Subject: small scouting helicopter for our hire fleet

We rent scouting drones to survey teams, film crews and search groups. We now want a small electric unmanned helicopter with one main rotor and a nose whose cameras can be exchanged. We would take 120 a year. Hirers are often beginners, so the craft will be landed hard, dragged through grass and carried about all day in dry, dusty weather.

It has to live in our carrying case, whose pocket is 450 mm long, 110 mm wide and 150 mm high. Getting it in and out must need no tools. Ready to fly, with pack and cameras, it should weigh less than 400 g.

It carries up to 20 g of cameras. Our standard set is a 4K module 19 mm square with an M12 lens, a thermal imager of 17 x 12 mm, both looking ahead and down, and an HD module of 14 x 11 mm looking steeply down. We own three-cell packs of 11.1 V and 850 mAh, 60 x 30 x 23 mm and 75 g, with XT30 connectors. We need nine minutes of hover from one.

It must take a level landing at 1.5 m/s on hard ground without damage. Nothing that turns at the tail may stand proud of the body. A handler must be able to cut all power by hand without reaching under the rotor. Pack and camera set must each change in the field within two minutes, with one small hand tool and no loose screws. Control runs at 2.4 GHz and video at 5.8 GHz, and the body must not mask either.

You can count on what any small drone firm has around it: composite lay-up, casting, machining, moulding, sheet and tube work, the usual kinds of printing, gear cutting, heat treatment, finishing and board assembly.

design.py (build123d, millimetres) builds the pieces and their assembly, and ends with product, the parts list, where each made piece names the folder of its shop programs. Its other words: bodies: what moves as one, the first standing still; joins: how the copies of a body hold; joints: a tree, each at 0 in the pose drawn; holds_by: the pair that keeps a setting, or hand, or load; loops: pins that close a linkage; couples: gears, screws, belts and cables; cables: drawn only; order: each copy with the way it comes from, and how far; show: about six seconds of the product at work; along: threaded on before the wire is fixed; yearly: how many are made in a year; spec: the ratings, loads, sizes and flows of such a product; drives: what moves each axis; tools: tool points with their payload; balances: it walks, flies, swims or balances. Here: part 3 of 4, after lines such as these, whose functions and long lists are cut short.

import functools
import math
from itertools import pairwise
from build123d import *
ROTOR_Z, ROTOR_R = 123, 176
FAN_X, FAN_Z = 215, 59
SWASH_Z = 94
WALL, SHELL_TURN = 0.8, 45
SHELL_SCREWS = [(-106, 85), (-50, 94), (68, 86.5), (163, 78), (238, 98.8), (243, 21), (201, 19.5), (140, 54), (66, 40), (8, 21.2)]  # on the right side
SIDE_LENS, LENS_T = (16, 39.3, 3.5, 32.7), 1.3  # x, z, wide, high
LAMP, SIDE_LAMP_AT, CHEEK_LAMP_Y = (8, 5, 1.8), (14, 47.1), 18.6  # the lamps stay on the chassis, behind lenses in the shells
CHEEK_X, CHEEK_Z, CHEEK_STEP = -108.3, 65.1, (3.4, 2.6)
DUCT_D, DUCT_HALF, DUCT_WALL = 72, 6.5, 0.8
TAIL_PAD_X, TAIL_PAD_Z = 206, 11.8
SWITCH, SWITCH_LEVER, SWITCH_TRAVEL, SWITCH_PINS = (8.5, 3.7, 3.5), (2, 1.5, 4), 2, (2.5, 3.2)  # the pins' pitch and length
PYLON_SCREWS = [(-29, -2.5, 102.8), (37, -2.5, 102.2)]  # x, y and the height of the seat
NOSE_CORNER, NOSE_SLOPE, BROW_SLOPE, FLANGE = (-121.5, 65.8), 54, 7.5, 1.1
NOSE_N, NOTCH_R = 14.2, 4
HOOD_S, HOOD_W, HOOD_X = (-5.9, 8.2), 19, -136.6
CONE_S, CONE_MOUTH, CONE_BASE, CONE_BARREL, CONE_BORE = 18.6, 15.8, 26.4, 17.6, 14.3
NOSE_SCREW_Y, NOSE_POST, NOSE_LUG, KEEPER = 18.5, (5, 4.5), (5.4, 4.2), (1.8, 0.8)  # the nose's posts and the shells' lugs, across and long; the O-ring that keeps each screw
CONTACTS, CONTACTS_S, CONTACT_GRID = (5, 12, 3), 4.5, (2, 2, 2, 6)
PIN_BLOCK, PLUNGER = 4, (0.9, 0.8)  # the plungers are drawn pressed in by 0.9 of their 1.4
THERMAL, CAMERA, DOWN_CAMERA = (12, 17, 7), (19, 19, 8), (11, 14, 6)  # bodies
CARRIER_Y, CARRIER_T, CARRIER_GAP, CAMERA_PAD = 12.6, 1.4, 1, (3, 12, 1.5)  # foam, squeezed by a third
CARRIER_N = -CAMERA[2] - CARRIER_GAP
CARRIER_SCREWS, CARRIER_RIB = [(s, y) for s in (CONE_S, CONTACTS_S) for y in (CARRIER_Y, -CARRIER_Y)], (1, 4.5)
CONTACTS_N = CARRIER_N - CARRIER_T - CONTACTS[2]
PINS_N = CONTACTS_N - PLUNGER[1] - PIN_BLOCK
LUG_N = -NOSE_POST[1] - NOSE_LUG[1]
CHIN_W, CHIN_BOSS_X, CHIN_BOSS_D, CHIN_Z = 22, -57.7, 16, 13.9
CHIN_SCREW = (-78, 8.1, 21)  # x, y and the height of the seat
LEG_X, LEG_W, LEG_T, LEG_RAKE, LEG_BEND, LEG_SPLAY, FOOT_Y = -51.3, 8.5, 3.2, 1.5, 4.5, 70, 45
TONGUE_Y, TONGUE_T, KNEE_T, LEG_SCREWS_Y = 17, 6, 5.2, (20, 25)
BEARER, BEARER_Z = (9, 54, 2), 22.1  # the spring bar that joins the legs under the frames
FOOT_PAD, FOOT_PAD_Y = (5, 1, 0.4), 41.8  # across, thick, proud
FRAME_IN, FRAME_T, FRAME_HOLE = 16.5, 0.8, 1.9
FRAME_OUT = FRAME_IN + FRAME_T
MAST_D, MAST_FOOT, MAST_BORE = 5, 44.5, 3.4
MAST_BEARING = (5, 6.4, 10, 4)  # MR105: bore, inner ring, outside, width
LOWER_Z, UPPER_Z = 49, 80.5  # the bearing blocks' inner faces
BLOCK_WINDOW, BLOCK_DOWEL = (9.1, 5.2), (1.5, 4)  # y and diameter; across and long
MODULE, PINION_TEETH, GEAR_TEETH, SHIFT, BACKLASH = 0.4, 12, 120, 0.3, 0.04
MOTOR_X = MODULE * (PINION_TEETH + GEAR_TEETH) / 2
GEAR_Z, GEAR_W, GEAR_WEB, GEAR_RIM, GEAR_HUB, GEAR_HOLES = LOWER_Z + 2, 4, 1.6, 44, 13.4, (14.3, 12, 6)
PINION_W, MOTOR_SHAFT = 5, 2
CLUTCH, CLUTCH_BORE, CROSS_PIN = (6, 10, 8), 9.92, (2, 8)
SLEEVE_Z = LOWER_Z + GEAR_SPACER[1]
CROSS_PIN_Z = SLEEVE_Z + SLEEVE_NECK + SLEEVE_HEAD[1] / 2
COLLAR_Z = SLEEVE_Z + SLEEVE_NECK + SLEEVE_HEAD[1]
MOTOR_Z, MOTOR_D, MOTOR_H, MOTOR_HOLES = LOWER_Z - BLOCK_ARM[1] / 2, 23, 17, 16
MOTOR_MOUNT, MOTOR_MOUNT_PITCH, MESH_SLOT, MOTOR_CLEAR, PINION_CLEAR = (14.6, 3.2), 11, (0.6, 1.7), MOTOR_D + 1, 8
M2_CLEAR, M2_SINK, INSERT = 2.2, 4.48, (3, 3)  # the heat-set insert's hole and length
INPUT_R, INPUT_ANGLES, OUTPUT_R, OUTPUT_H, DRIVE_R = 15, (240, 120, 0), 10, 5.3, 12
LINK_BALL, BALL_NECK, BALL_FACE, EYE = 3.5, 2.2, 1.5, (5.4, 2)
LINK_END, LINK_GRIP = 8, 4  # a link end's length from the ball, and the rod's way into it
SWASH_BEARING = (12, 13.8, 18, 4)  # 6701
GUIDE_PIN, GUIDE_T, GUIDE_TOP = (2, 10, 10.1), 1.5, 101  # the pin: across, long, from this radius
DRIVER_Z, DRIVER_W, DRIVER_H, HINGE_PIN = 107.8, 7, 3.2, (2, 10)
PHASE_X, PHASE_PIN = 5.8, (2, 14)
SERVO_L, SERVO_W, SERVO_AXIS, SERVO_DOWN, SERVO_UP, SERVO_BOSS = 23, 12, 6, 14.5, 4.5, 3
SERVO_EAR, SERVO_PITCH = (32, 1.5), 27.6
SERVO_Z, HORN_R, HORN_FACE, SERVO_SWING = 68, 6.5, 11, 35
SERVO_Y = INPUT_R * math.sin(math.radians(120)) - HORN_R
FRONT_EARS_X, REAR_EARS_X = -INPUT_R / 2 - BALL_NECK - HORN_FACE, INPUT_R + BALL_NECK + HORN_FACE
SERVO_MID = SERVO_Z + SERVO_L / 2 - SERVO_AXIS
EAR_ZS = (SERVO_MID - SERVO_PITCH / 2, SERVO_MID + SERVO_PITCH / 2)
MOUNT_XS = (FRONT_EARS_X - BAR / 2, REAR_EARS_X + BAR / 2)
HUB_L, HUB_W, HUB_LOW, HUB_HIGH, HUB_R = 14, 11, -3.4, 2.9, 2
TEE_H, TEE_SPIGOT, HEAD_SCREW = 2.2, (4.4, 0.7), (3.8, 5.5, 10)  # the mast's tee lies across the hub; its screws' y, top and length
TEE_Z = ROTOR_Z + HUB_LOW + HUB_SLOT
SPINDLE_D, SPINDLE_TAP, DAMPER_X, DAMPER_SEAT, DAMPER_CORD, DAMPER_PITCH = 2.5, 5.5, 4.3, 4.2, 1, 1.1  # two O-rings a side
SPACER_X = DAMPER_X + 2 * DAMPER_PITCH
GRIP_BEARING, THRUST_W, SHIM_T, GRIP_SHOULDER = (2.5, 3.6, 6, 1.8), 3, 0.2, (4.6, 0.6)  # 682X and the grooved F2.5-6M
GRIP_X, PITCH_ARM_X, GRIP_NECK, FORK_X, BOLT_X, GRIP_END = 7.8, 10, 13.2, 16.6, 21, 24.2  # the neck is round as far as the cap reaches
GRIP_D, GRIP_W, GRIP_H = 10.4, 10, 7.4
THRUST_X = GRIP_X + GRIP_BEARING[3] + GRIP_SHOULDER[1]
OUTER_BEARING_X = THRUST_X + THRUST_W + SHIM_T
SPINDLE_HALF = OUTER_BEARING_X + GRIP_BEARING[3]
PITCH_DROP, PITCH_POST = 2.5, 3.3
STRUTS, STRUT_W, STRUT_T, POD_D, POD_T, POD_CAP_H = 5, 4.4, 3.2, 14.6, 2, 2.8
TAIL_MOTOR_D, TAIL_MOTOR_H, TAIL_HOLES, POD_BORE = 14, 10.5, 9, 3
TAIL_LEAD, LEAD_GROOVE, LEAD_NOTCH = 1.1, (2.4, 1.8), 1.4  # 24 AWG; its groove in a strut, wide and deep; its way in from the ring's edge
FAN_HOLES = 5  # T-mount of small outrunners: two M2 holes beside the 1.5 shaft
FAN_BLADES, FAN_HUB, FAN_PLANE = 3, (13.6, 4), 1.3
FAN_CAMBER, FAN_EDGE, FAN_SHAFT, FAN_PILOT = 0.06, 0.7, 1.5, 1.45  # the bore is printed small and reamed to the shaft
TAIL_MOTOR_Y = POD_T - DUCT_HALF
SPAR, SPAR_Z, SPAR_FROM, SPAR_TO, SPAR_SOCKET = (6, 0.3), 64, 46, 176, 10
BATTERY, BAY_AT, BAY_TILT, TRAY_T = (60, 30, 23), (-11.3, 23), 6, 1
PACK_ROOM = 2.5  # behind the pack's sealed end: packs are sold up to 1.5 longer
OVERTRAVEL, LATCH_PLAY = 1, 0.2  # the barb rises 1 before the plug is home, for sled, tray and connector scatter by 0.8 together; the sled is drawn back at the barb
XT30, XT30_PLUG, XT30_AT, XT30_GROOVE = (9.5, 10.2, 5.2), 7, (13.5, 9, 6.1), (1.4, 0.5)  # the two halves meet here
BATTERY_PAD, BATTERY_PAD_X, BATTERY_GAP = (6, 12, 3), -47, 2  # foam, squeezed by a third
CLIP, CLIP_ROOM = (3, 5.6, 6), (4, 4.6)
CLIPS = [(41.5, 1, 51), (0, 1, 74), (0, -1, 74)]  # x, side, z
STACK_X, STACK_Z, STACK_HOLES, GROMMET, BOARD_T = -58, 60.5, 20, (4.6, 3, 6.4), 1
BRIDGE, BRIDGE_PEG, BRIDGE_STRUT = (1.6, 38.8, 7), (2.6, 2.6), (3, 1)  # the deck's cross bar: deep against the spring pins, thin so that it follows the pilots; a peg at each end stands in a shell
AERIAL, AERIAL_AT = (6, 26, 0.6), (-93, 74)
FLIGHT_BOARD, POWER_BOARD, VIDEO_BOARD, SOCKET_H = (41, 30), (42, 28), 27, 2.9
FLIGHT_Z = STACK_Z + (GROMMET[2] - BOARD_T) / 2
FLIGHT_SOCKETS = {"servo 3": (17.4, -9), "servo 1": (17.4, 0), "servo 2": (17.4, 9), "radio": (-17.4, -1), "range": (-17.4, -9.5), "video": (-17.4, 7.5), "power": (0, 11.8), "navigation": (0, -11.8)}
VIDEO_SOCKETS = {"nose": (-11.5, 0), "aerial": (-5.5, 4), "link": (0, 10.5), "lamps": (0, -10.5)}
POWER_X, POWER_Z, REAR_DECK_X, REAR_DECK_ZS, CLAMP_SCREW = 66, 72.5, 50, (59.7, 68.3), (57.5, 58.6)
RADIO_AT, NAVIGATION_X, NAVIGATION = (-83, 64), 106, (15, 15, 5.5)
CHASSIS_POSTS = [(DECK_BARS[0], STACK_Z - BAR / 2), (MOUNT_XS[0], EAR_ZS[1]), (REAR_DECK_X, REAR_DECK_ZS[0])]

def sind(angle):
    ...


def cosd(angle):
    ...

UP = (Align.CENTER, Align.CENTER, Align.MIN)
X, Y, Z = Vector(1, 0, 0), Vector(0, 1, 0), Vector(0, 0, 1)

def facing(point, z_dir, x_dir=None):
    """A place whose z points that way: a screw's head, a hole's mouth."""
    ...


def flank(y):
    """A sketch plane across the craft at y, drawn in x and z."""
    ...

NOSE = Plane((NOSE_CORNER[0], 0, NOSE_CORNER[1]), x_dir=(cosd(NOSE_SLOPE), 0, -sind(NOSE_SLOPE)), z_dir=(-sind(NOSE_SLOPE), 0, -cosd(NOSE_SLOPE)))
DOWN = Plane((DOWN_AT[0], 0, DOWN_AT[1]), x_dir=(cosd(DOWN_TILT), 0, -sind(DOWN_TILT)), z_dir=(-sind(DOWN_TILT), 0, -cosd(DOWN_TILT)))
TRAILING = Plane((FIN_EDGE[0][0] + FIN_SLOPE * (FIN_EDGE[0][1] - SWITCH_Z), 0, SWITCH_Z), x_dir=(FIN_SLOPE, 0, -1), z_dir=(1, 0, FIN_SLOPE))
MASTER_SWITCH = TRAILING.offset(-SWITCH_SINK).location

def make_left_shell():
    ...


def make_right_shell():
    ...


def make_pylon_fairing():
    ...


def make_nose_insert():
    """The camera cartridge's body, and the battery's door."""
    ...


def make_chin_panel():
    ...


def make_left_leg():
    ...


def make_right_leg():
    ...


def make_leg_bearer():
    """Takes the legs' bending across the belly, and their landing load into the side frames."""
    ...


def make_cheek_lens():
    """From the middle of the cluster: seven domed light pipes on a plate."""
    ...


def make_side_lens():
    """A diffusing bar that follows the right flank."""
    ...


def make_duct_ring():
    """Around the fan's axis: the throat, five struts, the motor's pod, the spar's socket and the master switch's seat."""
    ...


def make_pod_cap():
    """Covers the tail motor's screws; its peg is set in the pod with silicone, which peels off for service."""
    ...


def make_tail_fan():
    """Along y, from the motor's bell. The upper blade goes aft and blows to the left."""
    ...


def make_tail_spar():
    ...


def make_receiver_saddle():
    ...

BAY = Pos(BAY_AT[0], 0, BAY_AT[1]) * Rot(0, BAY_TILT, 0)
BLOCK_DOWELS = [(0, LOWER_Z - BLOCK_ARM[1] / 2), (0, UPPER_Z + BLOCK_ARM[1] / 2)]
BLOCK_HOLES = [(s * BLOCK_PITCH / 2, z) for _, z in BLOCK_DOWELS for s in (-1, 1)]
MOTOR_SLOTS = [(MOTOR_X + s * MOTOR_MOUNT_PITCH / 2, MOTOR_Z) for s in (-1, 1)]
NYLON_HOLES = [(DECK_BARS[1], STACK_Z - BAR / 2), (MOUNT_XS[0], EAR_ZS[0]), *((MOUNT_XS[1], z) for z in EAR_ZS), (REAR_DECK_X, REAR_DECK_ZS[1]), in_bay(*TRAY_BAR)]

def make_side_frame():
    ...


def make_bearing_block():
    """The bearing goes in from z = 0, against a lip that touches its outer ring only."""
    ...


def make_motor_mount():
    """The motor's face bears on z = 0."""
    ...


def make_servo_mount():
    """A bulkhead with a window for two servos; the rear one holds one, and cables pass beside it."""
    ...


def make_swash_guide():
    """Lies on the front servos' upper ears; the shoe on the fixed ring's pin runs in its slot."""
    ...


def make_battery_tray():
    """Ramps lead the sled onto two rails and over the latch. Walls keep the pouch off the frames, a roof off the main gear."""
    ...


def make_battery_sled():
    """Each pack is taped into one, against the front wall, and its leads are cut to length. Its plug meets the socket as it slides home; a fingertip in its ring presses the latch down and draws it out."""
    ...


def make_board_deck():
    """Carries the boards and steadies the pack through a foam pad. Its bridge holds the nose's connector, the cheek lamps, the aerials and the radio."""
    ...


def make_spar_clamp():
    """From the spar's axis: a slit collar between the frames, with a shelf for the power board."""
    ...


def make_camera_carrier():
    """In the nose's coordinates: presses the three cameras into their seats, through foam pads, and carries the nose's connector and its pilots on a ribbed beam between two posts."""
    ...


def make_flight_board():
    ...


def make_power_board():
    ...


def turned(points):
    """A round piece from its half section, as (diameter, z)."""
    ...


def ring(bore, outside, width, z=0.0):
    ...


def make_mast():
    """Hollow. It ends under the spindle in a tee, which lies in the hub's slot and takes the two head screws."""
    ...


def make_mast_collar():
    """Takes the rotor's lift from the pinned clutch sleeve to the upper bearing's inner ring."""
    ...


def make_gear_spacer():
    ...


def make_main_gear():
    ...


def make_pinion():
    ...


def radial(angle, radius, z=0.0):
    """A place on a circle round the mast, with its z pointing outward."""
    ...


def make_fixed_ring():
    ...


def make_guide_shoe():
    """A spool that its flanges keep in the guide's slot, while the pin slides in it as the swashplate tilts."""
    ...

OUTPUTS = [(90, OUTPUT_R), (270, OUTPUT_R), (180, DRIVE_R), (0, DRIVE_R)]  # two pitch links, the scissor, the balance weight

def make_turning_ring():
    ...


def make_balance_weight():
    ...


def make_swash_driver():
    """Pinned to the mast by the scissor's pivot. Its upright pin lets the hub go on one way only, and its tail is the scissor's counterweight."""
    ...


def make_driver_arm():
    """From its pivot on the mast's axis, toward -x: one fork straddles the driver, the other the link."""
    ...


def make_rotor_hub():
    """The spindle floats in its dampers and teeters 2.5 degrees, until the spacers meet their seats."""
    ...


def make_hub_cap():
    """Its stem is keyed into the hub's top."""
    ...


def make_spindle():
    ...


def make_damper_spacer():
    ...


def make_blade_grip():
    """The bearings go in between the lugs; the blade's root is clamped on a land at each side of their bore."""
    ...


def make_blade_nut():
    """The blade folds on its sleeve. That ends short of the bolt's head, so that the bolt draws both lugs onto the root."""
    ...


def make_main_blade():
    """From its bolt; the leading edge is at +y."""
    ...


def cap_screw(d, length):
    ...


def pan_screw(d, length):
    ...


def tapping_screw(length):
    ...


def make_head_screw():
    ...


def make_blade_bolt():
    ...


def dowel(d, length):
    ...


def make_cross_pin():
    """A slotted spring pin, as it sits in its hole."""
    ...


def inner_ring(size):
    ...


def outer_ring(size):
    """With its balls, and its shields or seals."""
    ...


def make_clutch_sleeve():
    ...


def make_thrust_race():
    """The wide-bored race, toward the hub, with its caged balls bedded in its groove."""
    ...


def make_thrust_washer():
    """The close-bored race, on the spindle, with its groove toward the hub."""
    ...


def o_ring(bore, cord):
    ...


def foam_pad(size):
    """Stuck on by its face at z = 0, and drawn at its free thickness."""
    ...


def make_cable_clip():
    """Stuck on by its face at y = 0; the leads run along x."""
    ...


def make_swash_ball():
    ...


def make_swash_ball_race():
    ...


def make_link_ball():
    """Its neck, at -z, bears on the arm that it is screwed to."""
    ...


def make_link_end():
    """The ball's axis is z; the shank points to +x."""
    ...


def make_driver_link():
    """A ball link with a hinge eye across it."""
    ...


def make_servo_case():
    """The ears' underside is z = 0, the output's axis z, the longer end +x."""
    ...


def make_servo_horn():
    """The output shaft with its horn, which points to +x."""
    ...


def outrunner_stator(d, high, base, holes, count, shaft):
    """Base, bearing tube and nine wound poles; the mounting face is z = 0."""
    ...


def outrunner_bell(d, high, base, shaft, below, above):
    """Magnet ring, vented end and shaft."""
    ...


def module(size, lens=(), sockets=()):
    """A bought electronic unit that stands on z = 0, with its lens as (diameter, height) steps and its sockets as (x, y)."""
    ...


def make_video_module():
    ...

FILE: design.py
def make_battery():
    with BuildPart() as pack:
        Box(*BATTERY, align=(Align.MAX, Align.CENTER, Align.MIN))
        fillet(pack.edges().filter_by(Axis.X), 2)
    return pack.part


def connector_body(length):
    """One half of an XT30, along x from the face where the two meet, with a groove in each narrow side."""
    with BuildPart() as body:
        with Locations((length / 2, 0, 0)):
            Box(abs(length), *XT30[1:])
            with GridLocations(0, XT30[1], 1, 2):
                Box(XT30_GROOVE[0], 2 * XT30_GROOVE[1], XT30[2], mode=Mode.SUBTRACT)
    return body.part


def connector_tongue(play):
    """Its tapered end leads it in."""
    with BuildPart() as tongue:
        Box(5.4 + play, XT30[1] - 2.4 + play, XT30[2] - 1.4 + play, align=(Align.MIN, Align.CENTER, Align.CENTER))
        chamfer(tongue.edges().group_by(Axis.X)[-1], 0.8)
    return tongue.part


def make_battery_socket():
    with BuildPart() as socket:
        add(connector_body(XT30[0]))
        add(connector_tongue(0.06), mode=Mode.SUBTRACT)
    return socket.part


def make_battery_plug():
    with BuildPart() as plug:
        add(connector_body(-XT30_PLUG))
        add(connector_tongue(0))
    return plug.part


def make_switch_body():
    long, wide, high = SWITCH
    with BuildPart() as body:
        Box(long - 0.4, wide - 0.4, high, align=UP)
        with Locations((0, 0, 0.8)):  # steel frame folded round the base
            Box(long, wide, high - 0.8, align=UP)
        with Locations((0, 0, high)):
            Box(SWITCH_LEVER[0] + SWITCH_TRAVEL + 0.2, SWITCH_LEVER[1] + 0.2, 2, mode=Mode.SUBTRACT)
        with Locations([(k * SWITCH_PINS[0], 0, -SWITCH_PINS[1]) for k in (-1, 0, 1)]):
            Box(0.6, 0.4, SWITCH_PINS[1], align=UP)
    return body.part


def make_switch_lever():
    with BuildPart() as lever:
        with Locations((-SWITCH_TRAVEL / 2, 0, SWITCH[2] - 0.95)):
            Box(*SWITCH_LEVER[:2], SWITCH_LEVER[2] + 0.95, align=UP)
    return lever.part


def make_contact_block():
    """The nose's half of its connector, with flush pads of 1.5."""
    return module(CONTACTS)


def make_pin_block():
    with BuildPart() as block:
        add(module((*CONTACTS[:2], PIN_BLOCK)))
        with Locations((0, 0, PIN_BLOCK)):
            with GridLocations(*CONTACT_GRID):
                Cylinder(PLUNGER[0] / 2, PLUNGER[1], align=UP)
    return block.part


def make_aerial():
    return module(AERIAL)


def make_grommet():
    flange, neck, high = GROMMET
    low = (high - BOARD_T) / 2
    return turned([(2, 0), (flange, 0), (flange, low), (neck, low), (neck, high - low), (flange, high - low), (flange, high), (2, high)])


def rubber_foot(d, high):
    return turned([(0, -high), (0.84 * d, -high), (d, 0), (0, 0)])


def make_threaded_insert():
    return ring(2, *INSERT, -INSERT[1])


def make_main_motor_stator():
    return outrunner_stator(MOTOR_D, MOTOR_H, 3, MOTOR_HOLES, 2, MOTOR_SHAFT)


def make_main_motor_bell():
    return outrunner_bell(MOTOR_D, MOTOR_H, 3, MOTOR_SHAFT, GEAR_Z + GEAR_W + 0.5 - MOTOR_Z, 0)


def make_tail_motor_stator():
    return outrunner_stator(TAIL_MOTOR_D, TAIL_MOTOR_H, 2.2, TAIL_HOLES, 4, FAN_SHAFT)


def make_tail_motor_bell():
    return outrunner_bell(TAIL_MOTOR_D, TAIL_MOTOR_H, 2.2, FAN_SHAFT, -0.2, FAN_HUB[1] - 0.3)


def make_main_camera():
    return module(CAMERA, [(12, 5), (14, NOSE_N - 5.4)])  # M12 x 0.5 lens


def make_thermal_imager():
    return module(THERMAL, [(6.5, 0.7)])


def make_down_camera():
    return module(DOWN_CAMERA, [(11.2, 1), (9.3, 3.8), (11.2, 2.5)])


def make_range_sensor():
    with BuildPart() as sensor:
        add(module((9.5, 9.5, 4), [(8.7, 0.9)]))
        with Locations((2.5, 0, -1.4)):  # socket, open forward
            Box(4, 5, 1.4, align=UP)
    return sensor.part


def make_lamp():
    return module(LAMP)


def make_radio_receiver():
    return module((10, 14, 2.6))


def make_navigation_receiver():
    with BuildPart() as receiver:
        add(module((*NAVIGATION[:2], 2.5)))
        with Locations((0, 0, 2.5)):  # patch aerial
            Box(12, 12, NAVIGATION[2] - 2.5, align=UP)
    return receiver.part


def make_link_rod(length):
    return turned([(0, 0), (1.2, 0), (1.6, 0.2), (1.6, length - 0.2), (1.2, length), (0, length)])


# ---- Places

SWASH, FAN = Pos(0, 0, SWASH_Z), Pos(FAN_X, 0, FAN_Z)
ARMS = [Pos(0, 0, ROTOR_Z) * Rot(0, 0, a) for a in (0, 180)]
BLOCKS = [Pos(0, 0, LOWER_Z) * Rot(0, 180, 0), Pos(0, 0, UPPER_Z)]
MOTOR, TAIL_MOTOR = Pos(MOTOR_X, 0, MOTOR_Z) * Rot(0, 180, 0), facing((FAN_X, TAIL_MOTOR_Y, FAN_Z), Y, X)
SERVO_PLACES = [(FRONT_EARS_X, -SERVO_Y, X, -Y), (FRONT_EARS_X, SERVO_Y, X, Y), (REAR_EARS_X, -HORN_R, -X, Y)]  # ears, the way of the shaft and of the horn
SERVOS = [facing((x, y, SERVO_Z), shaft, Z) for x, y, shaft, _ in SERVO_PLACES]
HORNS = [facing((x, y, SERVO_Z), shaft, horn) for x, y, shaft, horn in SERVO_PLACES]
# Each ball, with its screw's head along z and its link along x: on the horns, the fixed ring, the turning ring, the grips, and the driver's
BALLS = [*(facing((horn * Pos(HORN_R, 0, HORN_FACE + BALL_NECK)).position, place[2], Z) for horn, place in zip(HORNS, SERVO_PLACES)),
         *(SWASH * radial(a, INPUT_R) * Rot(0, 0, 180) for a in INPUT_ANGLES),
         *(SWASH * radial(a, r, OUTPUT_H) for a, r in OUTPUTS[:2]),
         *(arm * facing((0, OUTPUT_R, -PITCH_DROP), -X, -Z) for arm in ARMS),
         SWASH * radial(*OUTPUTS[2], OUTPUT_H)]
WEIGHT = SWASH * radial(*OUTPUTS[3], OUTPUT_H)
SERVO_ROD = SWASH_Z - SERVO_Z - 2 * (LINK_END - LINK_GRIP)
PITCH_ROD = round(ROTOR_Z - PITCH_DROP - SWASH_Z - OUTPUT_H - 2 * (LINK_END - LINK_GRIP))
STACK = [(STACK_X + i * STACK_HOLES / 2, j * STACK_HOLES / 2) for i in (-1, 1) for j in (-1, 1)]
GUIDE_X = FRONT_EARS_X + SERVO_EAR[1]
SENSOR_Z = CHIN_Z + 5
CAMERAS = [NOSE * Pos(CONE_S, 0, -CAMERA[2]), NOSE * Pos(sum(HOOD_S) / 2, 0, NOSE_N - 1 - THERMAL[2]), DOWN * Pos(0, 0, -1 - DOWN_CAMERA[2])]  # their backs
CHEEKS = [Pos(CHEEK_X, 0, CHEEK_Z) * Rot(a, 0, 0) for a in (180, 0)]
CHEEK_LAMPS = [facing((CHEEK_X, s * CHEEK_LAMP_Y, CHEEK_Z), s * Y, X) for s in (-1, 1)]
SIDE_LAMPS = [facing((SIDE_LAMP_AT[0], s * FRAME_OUT, SIDE_LAMP_AT[1]), s * Y, X) for s in (-1, 1)]
AERIALS = [facing((AERIAL_AT[0], s * (FRAME_IN - 0.1 - BRIDGE_STRUT[1]), AERIAL_AT[1]), -s * Y, X) for s in (-1, 1)]  # the radio's, the video's
RADIO = facing((RADIO_AT[0], 0.1 - FRAME_IN, RADIO_AT[1]), -Y, X)
NOSE_CONTACTS, NOSE_PINS = (NOSE.location * Pos(CONTACTS_S, 0, n) for n in (CONTACTS_N, PINS_N))
NOSE_SCREWS = [NOSE.location * Pos(CONE_S, s * NOSE_SCREW_Y, 0) for s in (1, -1)]
SLED = BAY * Pos(LATCH_PLAY - OVERTRAVEL, 0, 0)
PLUG, CONNECTOR = (place * Pos(XT30_AT) for place in (SLED, BAY))


def along_blade(x):
    return [arm * facing((x, 0, 0), X, Y) for arm in ARMS]


def on_frame(holes, side, lift=0.0):
    return [facing((x, side * (FRAME_OUT + lift), z), side * Y) for x, z in holes]


if __name__ == "__main__":
    tap6, tap8, frame_screw, link_screw, motor_screw = tapping_screw(6), tapping_screw(8), cap_screw(1.6, 4), cap_screw(1.6, 6), pan_screw(2, 4)
    side_frame, bearing_block, servo_mount, servo_case, servo_horn = make_side_frame(), make_bearing_block(), make_servo_mount(), make_servo_case(), make_servo_horn()
    blade_grip, main_blade, link_ball, link_end, grommet = make_blade_grip(), make_main_blade(), make_link_ball(), make_link_end(), make_grommet()
    grip_bearings = along_blade(GRIP_X) + along_blade(OUTER_BEARING_X)
    assembly = Compound(children=[
        Rot(0, -SHELL_TURN, 0) * make_left_shell(),  # Left shell-1
        Rot(0, -SHELL_TURN, 0) * make_right_shell(),  # Right shell-1
        Pos() * make_pylon_fairing(),  # Pylon fairing-1
        Pos() * make_nose_insert(),  # Nose insert-1
        Pos() * make_chin_panel(),  # Chin panel-1
        Pos() * make_left_leg(),  # Left leg-1
        Pos() * make_right_leg(),  # Right leg-1
        *[Pos(LEG_X - LEG_RAKE, s * FOOT_PAD_Y, FOOT_PAD[1]) * rubber_foot(*FOOT_PAD[:2]) for s in (-1, 1)],  # Foot pad
        Pos(TAIL_PAD_X, 0, TAIL_PAD_Z) * rubber_foot(8, 1.5),  # Tail pad-1
        *[place * make_cheek_lens() for place in CHEEKS],  # Cheek lens
        *[place * make_lamp() for place in CHEEK_LAMPS],  # Cheek lamp
        *[Pos(SIDE_LENS[0], 0, 0) * Rot(0, 0, a) * make_side_lens() for a in (180, 0)],  # Side lens
        *[place * make_lamp() for place in SIDE_LAMPS],  # Side lamp
        *[facing((x, 1.5, z), Y) * tap6 for x, z in SHELL_SCREWS],  # Shell screw
        *[place * tap6 for place in on_frame(CHASSIS_POSTS, 1, 1.2)],  # Shell screw
        *[Pos(place) * tap6 for place in PYLON_SCREWS],  # Cover screw
        *[facing((CHIN_SCREW[0], s * CHIN_SCREW[1], CHIN_SCREW[2]), -Z) * tap6 for s in (-1, 1)],  # Cover screw
        Pos(LEG_X, 0, BEARER_Z) * make_leg_bearer(),  # Leg bearer-1
        *[facing((LEG_X, s * y, BEARER_Z - TONGUE_T), -Z) * pan_screw(2, 8) for s in (-1, 1) for y in LEG_SCREWS_Y],  # Leg screw
        NOSE_CONTACTS * make_contact_block(),  # Nose contacts-1
        NOSE_PINS * make_pin_block(),  # Nose pins-1
        *[place * Pos(0, 0, FLANGE) * make_head_screw() for place in NOSE_SCREWS],  # Nose screw
        *[place * Pos(0, 0, KEEPER[1] / 2 + 0.1 - NOSE_POST[1]) * o_ring(*KEEPER) for place in NOSE_SCREWS],  # Screw keeper
        CAMERAS[0] * make_main_camera(),  # Main camera-1
        CAMERAS[1] * make_thermal_imager(),  # Thermal imager-1
        CAMERAS[2] * make_down_camera(),  # Down camera-1
        *[place * foam_pad(CAMERA_PAD) for place in CAMERAS],  # Camera pad
        NOSE.location * make_camera_carrier(),  # Camera carrier-1
        *[NOSE * facing((s, y, CARRIER_N - CARRIER_T), -Z) * tap6 for s, y in CARRIER_SCREWS],  # Cover screw
        Pos(CHIN_BOSS_X, 0, SENSOR_Z) * Rot(0, 180, 0) * make_range_sensor(),  # Range sensor-1
        *[flank(y).location * side_frame for y in (-FRAME_IN, FRAME_OUT)],  # Side frame
        *[place * bearing_block for place in BLOCKS],  # Bearing block
        *[facing((x, s * FRAME_OUT, z), -s * Y) * dowel(*BLOCK_DOWEL) for x, z in BLOCK_DOWELS for s in (-1, 1)],  # Block dowel
        Pos(MOTOR_X, 0, MOTOR_Z) * make_motor_mount(),  # Motor mount-1
        *[Pos(x, 0, SERVO_MID) * Rot(0, 0, a) * servo_mount for x, a in zip(MOUNT_XS, (0, 180))],  # Servo mount
        BAY * make_battery_tray(),  # Battery tray-1
        Pos() * make_board_deck(),  # Board deck-1
        Pos(REAR_DECK_X, 0, SPAR_Z) * make_spar_clamp(),  # Spar clamp-1
        *[place * frame_screw for s in (-1, 1) for place in on_frame(BLOCK_HOLES + MOTOR_SLOTS, s)],  # Frame screw
        *[place * tap6 for place in on_frame(NYLON_HOLES + CHASSIS_POSTS, -1) + on_frame(NYLON_HOLES, 1)],  # Mount screw
        facing((CLAMP_SCREW[0], 2.4, CLAMP_SCREW[1]), Y) * tap8,  # Clamp screw-1
        *[place * outer_ring(MAST_BEARING) for place in BLOCKS],  # Mast bearing outer
        *[place * inner_ring(MAST_BEARING) for place in BLOCKS],  # Mast bearing inner
        Pos(0, 0, MAST_FOOT) * make_mast(),  # Mast-1
        Pos(0, 0, COLLAR_Z) * make_mast_collar(),  # Mast collar-1
        Pos(0, 0, LOWER_Z) * make_gear_spacer(),  # Gear spacer-1
        Pos(0, 0, SLEEVE_Z) * make_clutch_sleeve(),  # Clutch sleeve-1
        facing((0, -4, CROSS_PIN_Z), Y) * make_cross_pin(),  # Cross pin-1
        Pos(0, 0, GEAR_Z) * ring(*CLUTCH),  # One-way bearing-1
        Pos(0, 0, GEAR_Z) * make_main_gear(),  # Main gear-1
        Pos(MOTOR_X, 0, GEAR_Z - 0.5) * Rot(0, 0, 180 / PINION_TEETH) * make_pinion(),  # Pinion-1
        MOTOR * make_main_motor_stator(),  # Main motor stator-1
        MOTOR * make_main_motor_bell(),  # Main motor bell-1
        *[Pos(MOTOR_X, s * MOTOR_HOLES / 2, MOTOR_Z + MOTOR_MOUNT[1] / 2) * motor_screw for s in (-1, 1)],  # Motor screw
        *[place * servo_case for place in SERVOS],  # Servo case
        *[place * servo_horn for place in HORNS],  # Servo horn
        *[SERVOS[k] * Pos(EAR_ZS[i] - SERVO_Z, 0, SERVO_EAR[1]) * tap6 for k, i in ((0, 0), (1, 0), (2, 0), (2, 1))],  # Servo screw
        facing((GUIDE_X, 0, EAR_ZS[1]), X, Y) * make_swash_guide(),  # Swash guide-1
        *[facing((GUIDE_X + GUIDE_T, s * SERVO_Y, EAR_ZS[1]), X) * tap8 for s in (-1, 1)],  # Guide screw
        SWASH * make_swash_ball(),  # Swash ball-1
        SWASH * make_swash_ball_race(),  # Swash ball race-1
        SWASH * make_turning_ring(),  # Swash turning ring-1
        SWASH * make_fixed_ring(),  # Swash fixed ring-1
        SWASH * Pos(0, 0, -SWASH_BEARING[3] / 2) * inner_ring(SWASH_BEARING),  # Swash bearing inner-1
        SWASH * Pos(0, 0, -SWASH_BEARING[3] / 2) * outer_ring(SWASH_BEARING),  # Swash bearing outer-1
        SWASH * radial(180, GUIDE_PIN[2]) * dowel(*GUIDE_PIN[:2]),  # Guide pin-1
        SWASH * radial(180, -GUIDE_X - GUIDE_T / 2) * make_guide_shoe(),  # Guide shoe-1
        *[place * link_ball for place in BALLS[:10]],  # Link ball
        BALLS[10] * link_ball,  # Driver ball-1
        WEIGHT * Pos(0, 0, -BALL_NECK) * make_balance_weight(),  # Balance weight-1
        *[place * Pos(0, 0, BALL_FACE) * link_screw for place in [*BALLS, WEIGHT]],  # Link screw
        *[place * link_end for place in BALLS[:10]],  # Link end
        *[Pos(place.position + Z * (LINK_END - LINK_GRIP)) * make_link_rod(SERVO_ROD) for place in BALLS[:3]],  # Servo rod
        *[Pos(place.position + Z * (LINK_END - LINK_GRIP)) * make_link_rod(PITCH_ROD) for place in BALLS[6:8]],  # Pitch rod
        BALLS[10] * make_driver_link(),  # Driver link-1
        Pos(0, 0, DRIVER_Z) * make_driver_arm(),  # Driver arm-1
        *[facing((x, -HINGE_PIN[1] / 2, DRIVER_Z), Y) * dowel(*HINGE_PIN) for x in (0, -DRIVE_R)],  # Hinge pin
        Pos(0, 0, DRIVER_Z) * make_swash_driver(),  # Swash driver-1
        Pos(PHASE_X, 0, TEE_Z - 0.15 - PHASE_PIN[1]) * dowel(*PHASE_PIN),  # Phasing pin-1
        ARMS[0] * make_rotor_hub(),  # Rotor hub-1
        ARMS[0] * Pos(0, 0, HUB_HIGH) * make_hub_cap(),  # Hub cap-1
        *[ARMS[0] * Pos(0, s * HEAD_SCREW[0], HEAD_SCREW[1]) * make_head_screw() for s in (-1, 1)],  # Head screw
        along_blade(0)[0] * make_spindle(),  # Spindle-1
        *[place * o_ring(SPINDLE_D, DAMPER_CORD) for k in (0.5, 1.5) for place in along_blade(DAMPER_X + k * DAMPER_PITCH)],  # Damper
        *[place * make_damper_spacer() for place in along_blade(SPACER_X)],  # Damper spacer
        *[arm * blade_grip for arm in ARMS],  # Blade grip
        *[place * inner_ring(GRIP_BEARING) for place in grip_bearings],  # Grip bearing inner
        *[place * outer_ring(GRIP_BEARING) for place in grip_bearings],  # Grip bearing outer
        *[place * make_thrust_race() for place in along_blade(THRUST_X)],  # Thrust race
        *[place * make_thrust_washer() for place in along_blade(THRUST_X)],  # Thrust washer
        *[place * ring(SPINDLE_D + 0.05, GRIP_BEARING[1], SHIM_T) for place in along_blade(THRUST_X + THRUST_W)],  # Shim
        *[place * pan_screw(1.6, 4) for place in along_blade(SPINDLE_HALF)],  # Spindle screw
        *[arm * Pos(BOLT_X, 0, 0) * main_blade for arm in ARMS],  # Main blade
        *[arm * Pos(BOLT_X, 0, GRIP_H / 2) * make_blade_bolt() for arm in ARMS],  # Blade bolt
        *[arm * facing((BOLT_X, 0, -GRIP_H / 2), -Z, X) * make_blade_nut() for arm in ARMS],  # Blade nut
        Pos(SPAR_FROM, 0, SPAR_Z) * make_tail_spar(),  # Tail spar-1
        FAN * make_duct_ring(),  # Duct ring-1
        MASTER_SWITCH * make_switch_body(),  # Switch body-1
        MASTER_SWITCH * make_switch_lever(),  # Switch lever-1
        TAIL_MOTOR * make_tail_motor_stator(),  # Tail motor stator-1
        TAIL_MOTOR * make_tail_motor_bell(),  # Tail motor bell-1
        *[FAN * facing((TAIL_HOLES / 2 * cosd(a), -DUCT_HALF, TAIL_HOLES / 2 * sind(a)), -Y) * motor_screw for a in range(0, 360, 90)],  # Motor screw
        FAN * facing((0, -DUCT_HALF, 0), -Y) * make_pod_cap(),  # Pod cap-1
        FAN * Pos(0, TAIL_MOTOR_Y + TAIL_MOTOR_H, 0) * make_tail_fan(),  # Tail fan-1
        *[TAIL_MOTOR * Pos(s * FAN_HOLES / 2, 0, TAIL_MOTOR_H + FAN_HUB[1]) * pan_screw(2, 6) for s in (-1, 1)],  # Fan screw
        Pos(NAVIGATION_X, 0, SPAR_Z) * make_receiver_saddle(),  # Receiver saddle-1
        Pos(NAVIGATION_X, 0, SPAR_Z + SPAR[0] / 2 + 1.5) * make_navigation_receiver(),  # Navigation receiver-1
        RADIO * make_radio_receiver(),  # Radio receiver-1
        *[place * make_aerial() for place in AERIALS],  # Aerial
        *[Pos(x, y, STACK_Z) * make_threaded_insert() for x, y in STACK],  # Threaded insert
        *[place * facing((0, 0, LUG_N), -Z) * make_threaded_insert() for place in NOSE_SCREWS],  # Threaded insert
        *[Pos(x, y, STACK_Z + k * GROMMET[2]) * grommet for k in (0, 1) for x, y in STACK],  # Grommet
        Pos(STACK_X, 0, FLIGHT_Z) * make_flight_board(),  # Flight board-1
        Pos(STACK_X, 0, FLIGHT_Z + GROMMET[2]) * make_video_module(),  # Video module-1
        *[Pos(x, y, STACK_Z + 2 * GROMMET[2]) * pan_screw(2, 16) for x, y in STACK],  # Stack screw
        Pos(POWER_X, 0, POWER_Z) * make_power_board(),  # Power board-1
        *[Pos(x - STACK_X + POWER_X, y, POWER_Z + BOARD_T) * tap6 for x, y in STACK],  # Board screw
        *[Pos(x, side * FRAME_OUT, z) * Rot(0, 0, 90 - 90 * side) * make_cable_clip() for x, side, z in CLIPS],  # Cable clip
        SLED * Pos(-PACK_ROOM, 0, 0) * make_battery(),  # Battery-1
        SLED * make_battery_sled(),  # Battery sled-1
        BAY * Pos(BATTERY_PAD_X, 0, BATTERY[2] + BATTERY_GAP) * foam_pad(BATTERY_PAD),  # Battery pad-1
        CONNECTOR * make_battery_socket(),  # Battery socket-1
        PLUG * make_battery_plug(),  # Battery plug-1
    ])


# ---- The product

def made(name, material, finish, **more):
    return {name: {"folder": name.lower().replace(" ", "_"), "material": material, "finish": finish, **more}}


def unit(bought, material, finish, grams, **more):
    return {"bought": bought, "material": material, "finish": finish, "grams": grams, **more}

def thread(d, pitch, start, end, male=False):
    return {"male": male, "d": d, "pitch": pitch, "from": list(start), "to": list(end)}


def copies(name, *numbers):
    return [f"{name}-{n}" for n in numbers]


def span(name, first, last):
    return copies(name, *range(first, last + 1))


def put(names, way, travel=20):
    return {"put": [names] if isinstance(names, str) else names, "from": list(way), "travel": travel}


def first(*names):
    return {"put": list(names)}


def group(name, *steps):
    return {"group": name, "steps": list(steps)}


def head_way(k):
    return BALLS[k - 1].z_axis.direction


def link_group(name, rod, low, high):
    return group(name, first(rod), put([f"Link end-{low}", f"Link ball-{low}"], -Z, 6), put([f"Link end-{high}", f"Link ball-{high}"], Z, 6))


def servo_steps(k):
    way = SERVO_PLACES[k - 1][2]
    return [put([f"Servo case-{k}", f"Servo horn-{k}"], way, 30), put(f"@servo link {k}", way, 10), put(f"Link screw-{k}", way, 10)]


def grip_steps(k, way):
    return [put(f"Damper-{k}", way), put(f"Damper-{k + 2}", way), put(f"Damper spacer-{k}", way), put(f"@grip {k}", way, 30), put([f"Thrust race-{k}", f"Thrust washer-{k}"], way), put(f"Shim-{k}", way),
            put([f"Grip bearing outer-{k + 2}", f"Grip bearing inner-{k + 2}"], way), put(f"Spindle screw-{k}", way)]


def hinge(name, parent, child, at, axis, **more):
    return {"name": name, "type": "hinge", "on": parent, "moves": child, "at": list(at), "axis": list(axis), **more}


def ball_joint(name, parent, child, at, tilt, turn):
    return {"name": name, "type": "ball", "on": parent, "moves": child, "at": list(at), "axis": [0, 0, 1], "range": {"tilt": tilt[0], "lean": tilt[1], "turn": [-turn, turn]}}


def lead(d, colours, start_way, end_way, *points):
    """The cores of one lead, side by side through these points of the frame."""
    points, colours = [Vector(p) for p in points], colours.split()
    inner = ((b - a).normalized() + (c - b).normalized() for a, b, c in zip(points, points[1:], points[2:]))
    ways = [Vector(way).normalized() for way in (start_way, *inner, end_way)]
    sides = [Y if abs(ways[0].Y) < 0.6 else Z]
    for way in ways:
        sides.append((sides[-1] - way * sides[-1].dot(way)).normalized())
    shifts = [d * (k - (len(colours) - 1) / 2) for k in range(len(colours))]
    return [{"d": d, "finish": f"{colour} plastic", "through": [["frame", list(p + side * shift), list(way)] for p, way, side in zip(points, ways, sides[1:])]} for colour, shift in zip(colours, shifts)]


def flight_socket(name):
    """The mouth of a socket: those at the board's ends open upward, those at its sides outward."""
    x, y = FLIGHT_SOCKETS[name]
    return (STACK_X + x, y, FLIGHT_Z + BOARD_T + SOCKET_H) if x else (STACK_X, math.copysign(FLIGHT_BOARD[1] / 2, y), FLIGHT_Z + BOARD_T + 1.5)


def video_socket(name):
    return STACK_X + VIDEO_SOCKETS[name][0], VIDEO_SOCKETS[name][1], FLIGHT_Z + GROMMET[2] + BOARD_T + SOCKET_H


def power_pad(at, rise=0.0):
    return POWER_X + at[0], at[1], POWER_Z + rise


def spot(place, x, y, z):
    return (place * Pos(x, y, z)).position


def in_clip(k, out=0.0, up=0.0):
    x, side, z = CLIPS[k - 1]
    return x, side * (FRAME_OUT + CLIP[1] / 2 + out), z + up


def in_nose(s, y, n):
    return NOSE.from_local_coords((s, y, n))


def on_strut(radius, core):
    """The tail motor's wires in their groove: two on its floor, the middle one on top of them."""
    y = STRUT_T - DUCT_HALF - LEAD_GROOVE[1] + TAIL_LEAD * (1.45 if core == 1 else 0.55)
    return spot(FAN * Rot(0, -720 / STRUTS, 0), radius, y, (core - 1) * TAIL_LEAD / 2)


SERVO_LEADS = [spot(place, SERVO_L - SERVO_AXIS, 0, 2.5 - SERVO_DOWN) for place in SERVOS]
SERVO_CORES, DATA, PAIR = "orange red brown", "red black grey", "red black"
SERVO = "hobby servo sub-micro 6 g, 23 x 12 x 22, 5 V, 0.08 N m, 125 rpm, travel 120 deg"
MAIN_MOTOR = "brushless outrunner motor 1806, 3500 KV, 6 poles, 11.1 V, 50 W rated, 6.5 A peak, shaft 2"
TAIL_MOTOR_NAME = "brushless outrunner motor 1104, 4000 KV, 11.1 V, 11 W rated, 3.2 A peak, shaft 1.5"
CLUTCH_SET = "one-way clutch set: roller clutch HF0608, 6 x 10 x 8, cup knurled for plastic hubs, on its hardened sleeve for a 5 mm shaft"
BALL_LINK, DRIVER_LINK = "ball link rod end M1.6 with 3.5 mm ball", "swashplate driver link with hinge eye and 3.5 mm ball"
MR105, SLIDE_SWITCH, SPRING_PINS = "ball bearing MR105 2RS, rubber-sealed, 5 x 10 x 4", "slide switch SPDT, 8.5 x 3.7, 2 mm travel, lever 4", "spring-pin connector 2 x 6, pitch 2, 2 A, stroke 1.4, 0.6 N a pin"
BLACK, DARK, BRIGHT, RED = "#1a1a1a paint", "#474747 paint", "silver anodised aluminium", "#c40010 paint"
ALUMINIUM, NYLON = "aluminium 6061-T6", "PA12"
TAPPING, COUNTERSUNK = ({"bought": name, "finish": "blackened steel"} for name in ("TAPPING 1.7x6", "ISO10642 M2x10"))
ON_DECK = ["Battery pad-1", "Nose pins-1", "Radio receiver-1", *copies("Aerial", 1, 2), *copies("Cheek lamp", 1, 2)]
N, BAY_OUT, BAY_UP = NOSE.z_dir, -BAY.x_axis.direction, BAY.z_axis.direction

product = {
    "name": "Scout helicopter with ducted tail fan",
    "yearly": 120,
    "balances": True,
    "pieces": {
        **made("Left shell", NYLON, BLACK), **made("Right shell", NYLON, BLACK), **made("Pylon fairing", NYLON, BLACK),
        **made("Nose insert", NYLON, RED), **made("Chin panel", NYLON, DARK), **made("Left leg", NYLON, "#2e2e2e plastic"), **made("Right leg", NYLON, "#2e2e2e plastic"),
        **made("Duct ring", NYLON, "#474747 plastic"), **made("Pod cap", NYLON, "black plastic"), **made("Tail fan", NYLON, "black plastic"),
        **made("Camera carrier", NYLON, "grey plastic"), **made("Servo mount", NYLON, "grey plastic"), **made("Battery tray", NYLON, "grey plastic"), **made("Board deck", NYLON, "grey plastic"),
        **made("Spar clamp", NYLON, "grey plastic"), **made("Receiver saddle", NYLON, "grey plastic"), **made("Battery sled", NYLON, "grey plastic"), **made("Driver arm", "acetal (POM)", "black plastic"),
        **made("Cheek lens", NYLON, "white plastic"), **made("Side lens", NYLON, "white plastic"), **made("Main blade", "PA6-GF30", "#333333 plastic"), **made("Swash guide", "acetal (POM)", "white plastic"),
        **made("Side frame", "aluminium 7075-T6", "black anodised"), **made("Leg bearer", "aluminium 7075-T6", "black anodised"), **made("Tail spar", ALUMINIUM, "black anodised"),
        **made("Bearing block", ALUMINIUM, BRIGHT), **made("Motor mount", ALUMINIUM, BRIGHT), **made("Mast collar", ALUMINIUM, BRIGHT),
        **made("Swash fixed ring", ALUMINIUM, BRIGHT), **made("Swash turning ring", ALUMINIUM, BRIGHT), **made("Swash driver", ALUMINIUM, BRIGHT),
        **made("Rotor hub", "aluminium 7075-T6", BRIGHT), **made("Blade grip", "aluminium 7075-T6", BRIGHT), **made("Blade nut", "aluminium 7075-T6", BRIGHT),
        **made("Hub cap", ALUMINIUM, "red anodised"), **made("Mast", "alloy steel 42CrMo4", "blackened steel"),
        **made("Spindle", "alloy steel 42CrMo4", "blackened steel"),
        **made("Gear spacer", "brass C360", "brass"), **made("Guide shoe", "brass C360", "brass"), **made("Damper spacer", ALUMINIUM, BRIGHT), **made("Pinion", "brass C360", "brass"), **made("Main gear", "acetal (POM)", "white plastic"),
        **made("Flight board", "FR4", "green"), **made("Power board", "FR4", "green"), **made("Balance weight", "brass C360", "brass"),
        "Main motor stator": unit(MAIN_MOTOR, "aluminium, steel and copper", "copper", 10, threads=[thread(2, 0.4, (0, s * MOTOR_HOLES / 2, 0), (0, s * MOTOR_HOLES / 2, 3)) for s in (1, -1)]),
        "Main motor bell": unit(MAIN_MOTOR, "aluminium and steel", "grey anodised", 9),
        "Tail motor stator": unit(TAIL_MOTOR_NAME, "aluminium, steel and copper", "copper", 2.7,
                                  threads=[thread(2, 0.4, (TAIL_HOLES / 2 * cosd(a), TAIL_HOLES / 2 * sind(a), 0), (TAIL_HOLES / 2 * cosd(a), TAIL_HOLES / 2 * sind(a), 2.2)) for a in range(0, 360, 90)]),
        "Tail motor bell": unit(TAIL_MOTOR_NAME, "aluminium and steel", "black anodised", 2.3,
                                threads=[thread(2, 0.4, (s * FAN_HOLES / 2, 0, TAIL_MOTOR_H), (s * FAN_HOLES / 2, 0, TAIL_MOTOR_H - 2.3)) for s in (1, -1)]),
        "Servo case": unit(SERVO, "pa6, glass-filled", "black plastic", 5.4),
        "Servo horn": unit(SERVO, "aluminium", "grey anodised", 0.6, threads=[thread(1.6, 0.35, (HORN_R, 0, HORN_FACE), (HORN_R, 0, HORN_FACE - 2.8))]),
        "Mast bearing outer": unit(MR105, "bearing steel", "steel", 0.85), "Mast bearing inner": unit(MR105, "bearing steel", "steel", 0.4),
        "Swash bearing outer": unit("ball bearing 6701 2RS, rubber-sealed, 12 x 18 x 4", "bearing steel", "steel", 2), "Swash bearing inner": unit("ball bearing 6701 2RS, rubber-sealed, 12 x 18 x 4", "bearing steel", "steel", 1),
        "Grip bearing outer": unit("ball bearing 682X, 2.5 x 6 x 1.8", "bearing steel", "steel", 0.15), "Grip bearing inner": unit("ball bearing 682X, 2.5 x 6 x 1.8", "bearing steel", "steel", 0.07),
        "Thrust race": unit("thrust ball bearing F2.5-6M, grooved races, 2.5 x 6 x 3", "bearing steel", "steel", 0.25), "Thrust washer": unit("thrust ball bearing F2.5-6M, grooved races, 2.5 x 6 x 3", "bearing steel", "steel", 0.15),
        "Swash ball": unit("spherical plain bearing 5 x 10 x 5, PTFE lined", "bearing steel", "chrome", 0.7), "Swash ball race": unit("spherical plain bearing 5 x 10 x 5, PTFE lined", "steel", "steel", 0.9),
        "One-way bearing": unit(CLUTCH_SET, "bearing steel", "steel", 2), "Clutch sleeve": unit(CLUTCH_SET, "bearing steel", "steel", 1.5),
        "Link ball": unit(BALL_LINK, "stainless steel", "steel", 0.12),
        "Link end": unit(BALL_LINK, "pom", "#707070 plastic", 0.07, threads=[thread(1.6, 0.35, (LINK_END, 0, 0), (LINK_END - LINK_GRIP - 0.5, 0, 0))]),
        "Driver link": unit(DRIVER_LINK, "pom", "black plastic", 0.13), "Driver ball": unit(DRIVER_LINK, "stainless steel", "steel", 0.12),
        "Servo rod": unit(f"threaded link rod M1.6 x {SERVO_ROD}", "stainless steel", "steel", 0.25, threads=[thread(1.6, 0.35, (0, 0, 0), (0, 0, SERVO_ROD), True)]),
        "Pitch rod": unit(f"threaded link rod M1.6 x {PITCH_ROD}", "stainless steel", "steel", 0.2, threads=[thread(1.6, 0.35, (0, 0, 0), (0, 0, PITCH_ROD), True)]),
        "Shim": unit("shim ring 2.5 x 3.6 x 0.2", "stainless steel", "steel", 0.01),
        "Damper": {"bought": "ORING 2.5x1"}, "Screw keeper": {"bought": "ORING 1.8x0.8"},
        "Camera pad": unit("self-adhesive foam pad 12 x 3 x 1.5", "foam", "black rubber", 0.01), "Battery pad": unit("self-adhesive foam pad 12 x 6 x 3", "foam", "black rubber", 0.03),
        "Cable clip": unit("self-adhesive cable clip for bundles of 4 mm", "pa6", "black plastic", 0.05),
        "Cross pin": unit("slotted spring pin ISO 8752, 2 x 8", "spring steel", "blackened steel", 0.12, flexible=True), "Guide pin": {"bought": "ISO2338 2x10"}, "Phasing pin": {"bought": "ISO2338 2x14", "finish": "blackened steel"},
        "Hinge pin": {"bought": "ISO2338 2x10"}, "Block dowel": {"bought": "ISO2338 1.5x4"},
        "Shell screw": TAPPING, "Cover screw": TAPPING, "Mount screw": TAPPING, "Servo screw": TAPPING, "Board screw": TAPPING, "Clamp screw": {"bought": "TAPPING 1.7x8"}, "Guide screw": {"bought": "TAPPING 1.7x8"},
        "Frame screw": {"bought": "ISO4762 M1.6x4"}, "Link screw": {"bought": "ISO4762 M1.6x6", "finish": "stainless steel"}, "Spindle screw": {"bought": "ISO7045 M1.6x4"},
        "Motor screw": {"bought": "ISO7045 M2x4"}, "Fan screw": {"bought": "ISO7045 M2x6", "finish": "blackened steel"}, "Stack screw": {"bought": "ISO7045 M2x16", "material": "aluminium 7075-T6", "finish": "black anodised"},
        "Leg screw": {"bought": "ISO7045 M2x8", "finish": "blackened steel"},
        "Head screw": COUNTERSUNK, "Nose screw": COUNTERSUNK, "Threaded insert": {"bought": "INSERT M2x3"},
        "Blade bolt": unit("ultra-low head screw M2 x 6 with nylon locking patch", "alloy steel", "blackened steel", 0.18, threads=[thread(2, 0.4, (0, 0, -0.4), (0, 0, -6), True)]),
        "Foot pad": {"bought": "FOOT 5x1"}, "Tail pad": {"bought": "FOOT 8x1.5"},
        "Grommet": unit("damping grommet M2 for a 3 mm hole", "silicone", "blue rubber", 0.08),
        "Main camera": unit("camera module 4K, 19 x 19, M12 lens, 5 V 1 W", "plastic and glass", "#1a1a1a plastic", 8),
        "Thermal imager": unit("thermal camera module 160 x 120, 5 V 0.2 W", "plastic and silicon", "#1a1a1a plastic", 2),
        "Down camera": unit("camera module HD, 14 x 11, M8 lens, 5 V 0.5 W", "plastic and glass", "#4a4a4a plastic", 3),
        "Range sensor": unit("optical flow and laser range sensor module, 3.3 V 0.1 W", "plastic", "black plastic", 1),
        "Video module": unit("video encoder and transmitter module, 20 x 20 holes, 5 V 2 W", "FR4 and aluminium", "#2a4f8f plastic", 5),
        "Cheek lamp": unit("LED module, white, 8 x 5, 5 V 0.1 W", "FR4", "white plastic", 0.13),
        "Side lamp": unit("LED module, white, 8 x 5, 12 V 0.2 W", "FR4", "white plastic", 0.13),
        "Aerial": unit("dipole strip aerial 2.4 and 5.8 GHz, 26 x 6, with coaxial lead and U.FL plug", "FR4", "black plastic", 0.2),
        "Nose contacts": unit(SPRING_PINS + ", contact half", "pa6 and brass", "black plastic", 0.35), "Nose pins": unit(SPRING_PINS + ", pin half", "pa6 and brass", "black plastic", 0.5),
        "Switch body": unit(SLIDE_SWITCH, "zinc steel", "zinc steel", 0.24), "Switch lever": unit(SLIDE_SWITCH, "pom", "black plastic", 0.04),
        "Radio receiver": unit("radio receiver module 2.4 GHz, 5 V 0.3 W", "FR4", "#2a4f8f plastic", 0.7),
        "Navigation receiver": unit("satellite receiver module with compass, 15 x 15, 5 V 0.2 W", "FR4 and ceramic", "#b8a07a plastic", 3),
        "Battery": unit("lithium polymer battery pack 3S 11.1 V 850 mAh, with protection board and thermistor", "lithium polymer", "#30343c plastic", 75),
        "Battery socket": unit("XT30 connector, socket, 15 A", "pa6", "yellow plastic", 0.8), "Battery plug": unit("XT30 connector, plug, 15 A", "pa6", "yellow plastic", 0.9),
    },
    # The head is balanced on knife edges without blades, within 0.5 g mm, by dressing the driver's tail
    "bodies": {
        "frame": ["Side frame-1"],
        "rotor": ["Mast-1", "Mast collar-1", "Gear spacer-1", "Clutch sleeve-1", "Cross pin-1", "One-way bearing-1", "Main gear-1", "Swash driver-1", "Phasing pin-1", "Rotor hub-1", "Hub cap-1", "Spindle-1",
                  "Hinge pin-1", *(c for name in ("Mast bearing inner", "Head screw", "Damper spacer", "Thrust washer", "Shim", "Spindle screw") for c in copies(name, 1, 2)), *span("Damper", 1, 4), *span("Grip bearing inner", 1, 4)],
        "motor": ["Main motor bell-1", "Pinion-1"],
        "fan": ["Tail motor bell-1", "Tail fan-1", *copies("Fan screw", 1, 2)],
        "swash ball": ["Swash ball-1"],
        "turning ring": ["Swash turning ring-1", "Swash ball race-1", "Swash bearing inner-1", *copies("Link ball", 7, 8), "Driver ball-1", "Balance weight-1", *copies("Link screw", 7, 8, 11, 12)],
        "fixed ring": ["Swash fixed ring-1", "Swash bearing outer-1", "Guide pin-1", *span("Link ball", 4, 6), *span("Link screw", 4, 6)],
        "guide shoe": ["Guide shoe-1"],
        "driver arm": ["Driver arm-1", "Hinge pin-2"],
        "switch lever": ["Switch lever-1"],
        "driver link": ["Driver link-1"],
        **{f"horn {k}": [f"Servo horn-{k}", f"Link ball-{k}", f"Link screw-{k}"] for k in (1, 2, 3)},
        **{f"servo link {k}": [f"Servo rod-{k}", *copies("Link end", k, k + 3)] for k in (1, 2, 3)},
        **{f"pitch link {k}": [f"Pitch rod-{k}", *copies("Link end", k + 6, k + 8)] for k in (1, 2)},
        **{f"grip {k}": [f"Blade grip-{k}", *copies("Grip bearing outer", k, k + 2), f"Thrust race-{k}", f"Link ball-{k + 8}", f"Link screw-{k + 8}", f"Blade bolt-{k}", f"Blade nut-{k}"] for k in (1, 2)},
        **{f"blade {k}": [f"Main blade-{k}"] for k in (1, 2)},
    },
    # Screws in metal are set with thread locker, but for the nose's two, which their keepers brake.
    # Bearing rings are glued with retaining compound, connectors with silicone, pads, modules and the pack by adhesive tape
    # The inner rings on mast and spindle are push fits that spacers hold along the axis
    # The threaded inserts are melted in
    # The grips' bearings are packed with grease as they go in
    "joins": [
        *([f"Mast bearing outer-{k}", f"Bearing block-{k}", "press"] for k in (1, 2)),
        *([f"Block dowel-{k}", f"Bearing block-{(k + 1) // 2}", "press"] for k in range(1, 5)),
        ["One-way bearing-1", "Main gear-1", "press"], ["Cross pin-1", "Mast-1", "press"], ["Pinion-1", "Main motor bell-1", "press"],
        ["Swash ball race-1", "Swash turning ring-1", "glue"], ["Swash bearing inner-1", "Swash turning ring-1", "glue"], ["Swash bearing outer-1", "Swash fixed ring-1", "press"],
        ["Guide pin-1", "Swash fixed ring-1", "press"], ["Phasing pin-1", "Swash driver-1", "press"], ["Hinge pin-1", "Swash driver-1", "press"], ["Hinge pin-2", "Driver arm-1", "press"],
        *([f"Grip bearing outer-{k}", f"Blade grip-{k}", "press"] for k in (1, 2)),
        ["Tail spar-1", "Spar clamp-1", "clamp"], ["Tail spar-1", "Duct ring-1", "glue"], ["Receiver saddle-1", "Tail spar-1", "glue"], ["Pod cap-1", "Duct ring-1", "glue"], ["Switch body-1", "Duct ring-1", "glue"],
        ["Navigation receiver-1", "Receiver saddle-1", "glue"], ["Range sensor-1", "Chin panel-1", "glue"], ["Nose contacts-1", "Camera carrier-1", "glue"],
        *([name, "Board deck-1", "glue"] for name in ON_DECK),
        *(join for k, shell in ((1, "Left shell-1"), (2, "Right shell-1"))
          for join in ([f"Cheek lens-{k}", shell, "glue"], [f"Side lens-{k}", shell, "glue"], [f"Side lamp-{k}", f"Side frame-{k}", "glue"], [f"Threaded insert-{k + 4}", shell, "press"])),
        ["Foot pad-1", "Left leg-1", "glue"], ["Foot pad-2", "Right leg-1", "glue"], ["Tail pad-1", "Left shell-1", "glue"],
        *([f"Threaded insert-{k}", "Board deck-1", "press"] for k in range(1, 5)),
        ["Battery socket-1", "Battery tray-1", "glue"], ["Battery plug-1", "Battery sled-1", "glue"], ["Battery-1", "Battery sled-1", "glue"], ["Battery sled-1", "Battery tray-1", "snap"],
        *([f"Camera pad-{k}", camera, "glue"] for k, camera in enumerate(["Main camera-1", "Thermal imager-1", "Down camera-1"], 1)),
        *([f"Cable clip-{k}", f"Side frame-{2 if side > 0 else 1}", "glue"] for k, (_, side, _) in enumerate(CLIPS, 1)),
    ],
    # The controller keeps each servo within its range, and the swashplate within 2.5 of lift and 8 degrees of tilt; hover takes 10 degrees of pitch at 3200 rpm
    "joints": [
        hinge("main rotor", "frame", "rotor", (0, 0, ROTOR_Z), Z),
        hinge("main motor", "frame", "motor", (MOTOR_X, 0, MOTOR_Z), Z),
        hinge("tail fan", "frame", "fan", (FAN_X, 0, FAN_Z), Y),
        *(hinge(f"servo {k + 1}", "frame", f"horn {k + 1}", (HORNS[k] * Pos(0, 0, SERVO_UP + SERVO_BOSS)).position, SERVO_PLACES[k][3].cross(Z), range=[-SERVO_SWING, SERVO_SWING]) for k in range(3)),
        {"name": "swash lift", "type": "slide", "on": "rotor", "moves": "swash ball", "at": [0, 0, SWASH_Z], "axis": [0, 0, 1], "range": [-2.5, 2.5]},
        ball_joint("swash", "swash ball", "turning ring", (0, 0, SWASH_Z), ([-10, 10], [-10, 10]), 8),
        hinge("swash bearing", "turning ring", "fixed ring", (0, 0, SWASH_Z), Z),
        {"name": "guide shoe", "type": "slide", "on": "fixed ring", "moves": "guide shoe", "at": [GUIDE_X + GUIDE_T / 2, 0, SWASH_Z], "axis": [-1, 0, 0], "range": [-0.1, 0.3]},
        hinge("driver arm", "rotor", "driver arm", (0, 0, DRIVER_Z), Y, range=[-25, 25]),
        hinge("driver knee", "driver arm", "driver link", (-DRIVE_R, 0, DRIVER_Z), Y, range=[-25, 35]),
        *(ball_joint(f"servo link {k + 1}", f"horn {k + 1}", f"servo link {k + 1}", BALLS[k].position, ([-8, 8], [-40, 40]), 8) for k in range(3)),
        *(ball_joint(f"pitch link {k + 1}", "turning ring", f"pitch link {k + 1}", BALLS[k + 6].position, ([-14, 14], [-14, 14]), 8) for k in range(2)),
        *(hinge(f"blade pitch {k}", "rotor", f"grip {k}", (s * THRUST_X, 0, ROTOR_Z), s * X, range=[-27, 23]) for k, s in ((1, 1), (2, -1))),
        *(hinge(f"blade fold {k}", f"grip {k}", f"blade {k}", (s * BOLT_X, 0, ROTOR_Z), Z, range=[-90, 90], holds_by=[f"Blade grip-{k}", f"Main blade-{k}"]) for k, s in ((1, 1), (2, -1))),
        {"name": "master switch", "type": "slide", "on": "frame", "moves": "switch lever", "at": list(spot(MASTER_SWITCH, 0, 0, SWITCH[2])), "axis": list(TRAILING.x_dir), "range": [0, SWITCH_TRAVEL],
         "holds_by": ["Switch body-1", "Switch lever-1"]},
    ],
    "loops": [
        *({"type": "ball", "between": [f"servo link {k + 1}", "fixed ring"], "at": list(BALLS[k + 3].position), "axis": list(head_way(k + 4))} for k in range(3)),
        *({"type": "ball", "between": [f"pitch link {k + 1}", f"grip {k + 1}"], "at": list(BALLS[k + 8].position), "axis": list(head_way(k + 9))} for k in range(2)),
        {"type": "ball", "between": ["driver link", "turning ring"], "at": list(BALLS[10].position), "axis": list(head_way(11))},
        {"type": "slot", "between": ["frame", "guide shoe"], "at": [GUIDE_X + GUIDE_T / 2, 0, SWASH_Z], "axis": [1, 0, 0], "along": [0, 0, 1]},
    ],
    "couples": [{"follows": "main motor", "drive": "main rotor", "ratio": -GEAR_TEETH / PINION_TEETH, "between": ["Pinion-1", "Main gear-1"]}],
    "drives": [
        {"joint": "main rotor", "by": ["Main motor stator-1", "Main motor bell-1"], "rated": 0.1, "peak": 0.15, "speed": 3200 * 6},  # at 4.5 and 6.5 A; hover with payload takes 0.08
        {"joint": "tail fan", "by": ["Tail motor stator-1", "Tail motor bell-1"], "rated": 0.004, "peak": 0.007, "speed": 22000 * 6},  # at 1.9 and 3.2 A, and 7.5 V; holding the main rotor's peak takes 0.005
        *({"joint": f"servo {k}", "by": [f"Servo case-{k}", f"Servo horn-{k}"], "rated": 0.027, "peak": 0.08, "speed": 750} for k in (1, 2, 3)),
    ],
    "tools": [{"on": "Nose insert-1", "at": list(NOSE.from_local_coords((CONE_S, 0, 0))), "payload_kg": 0.02}],
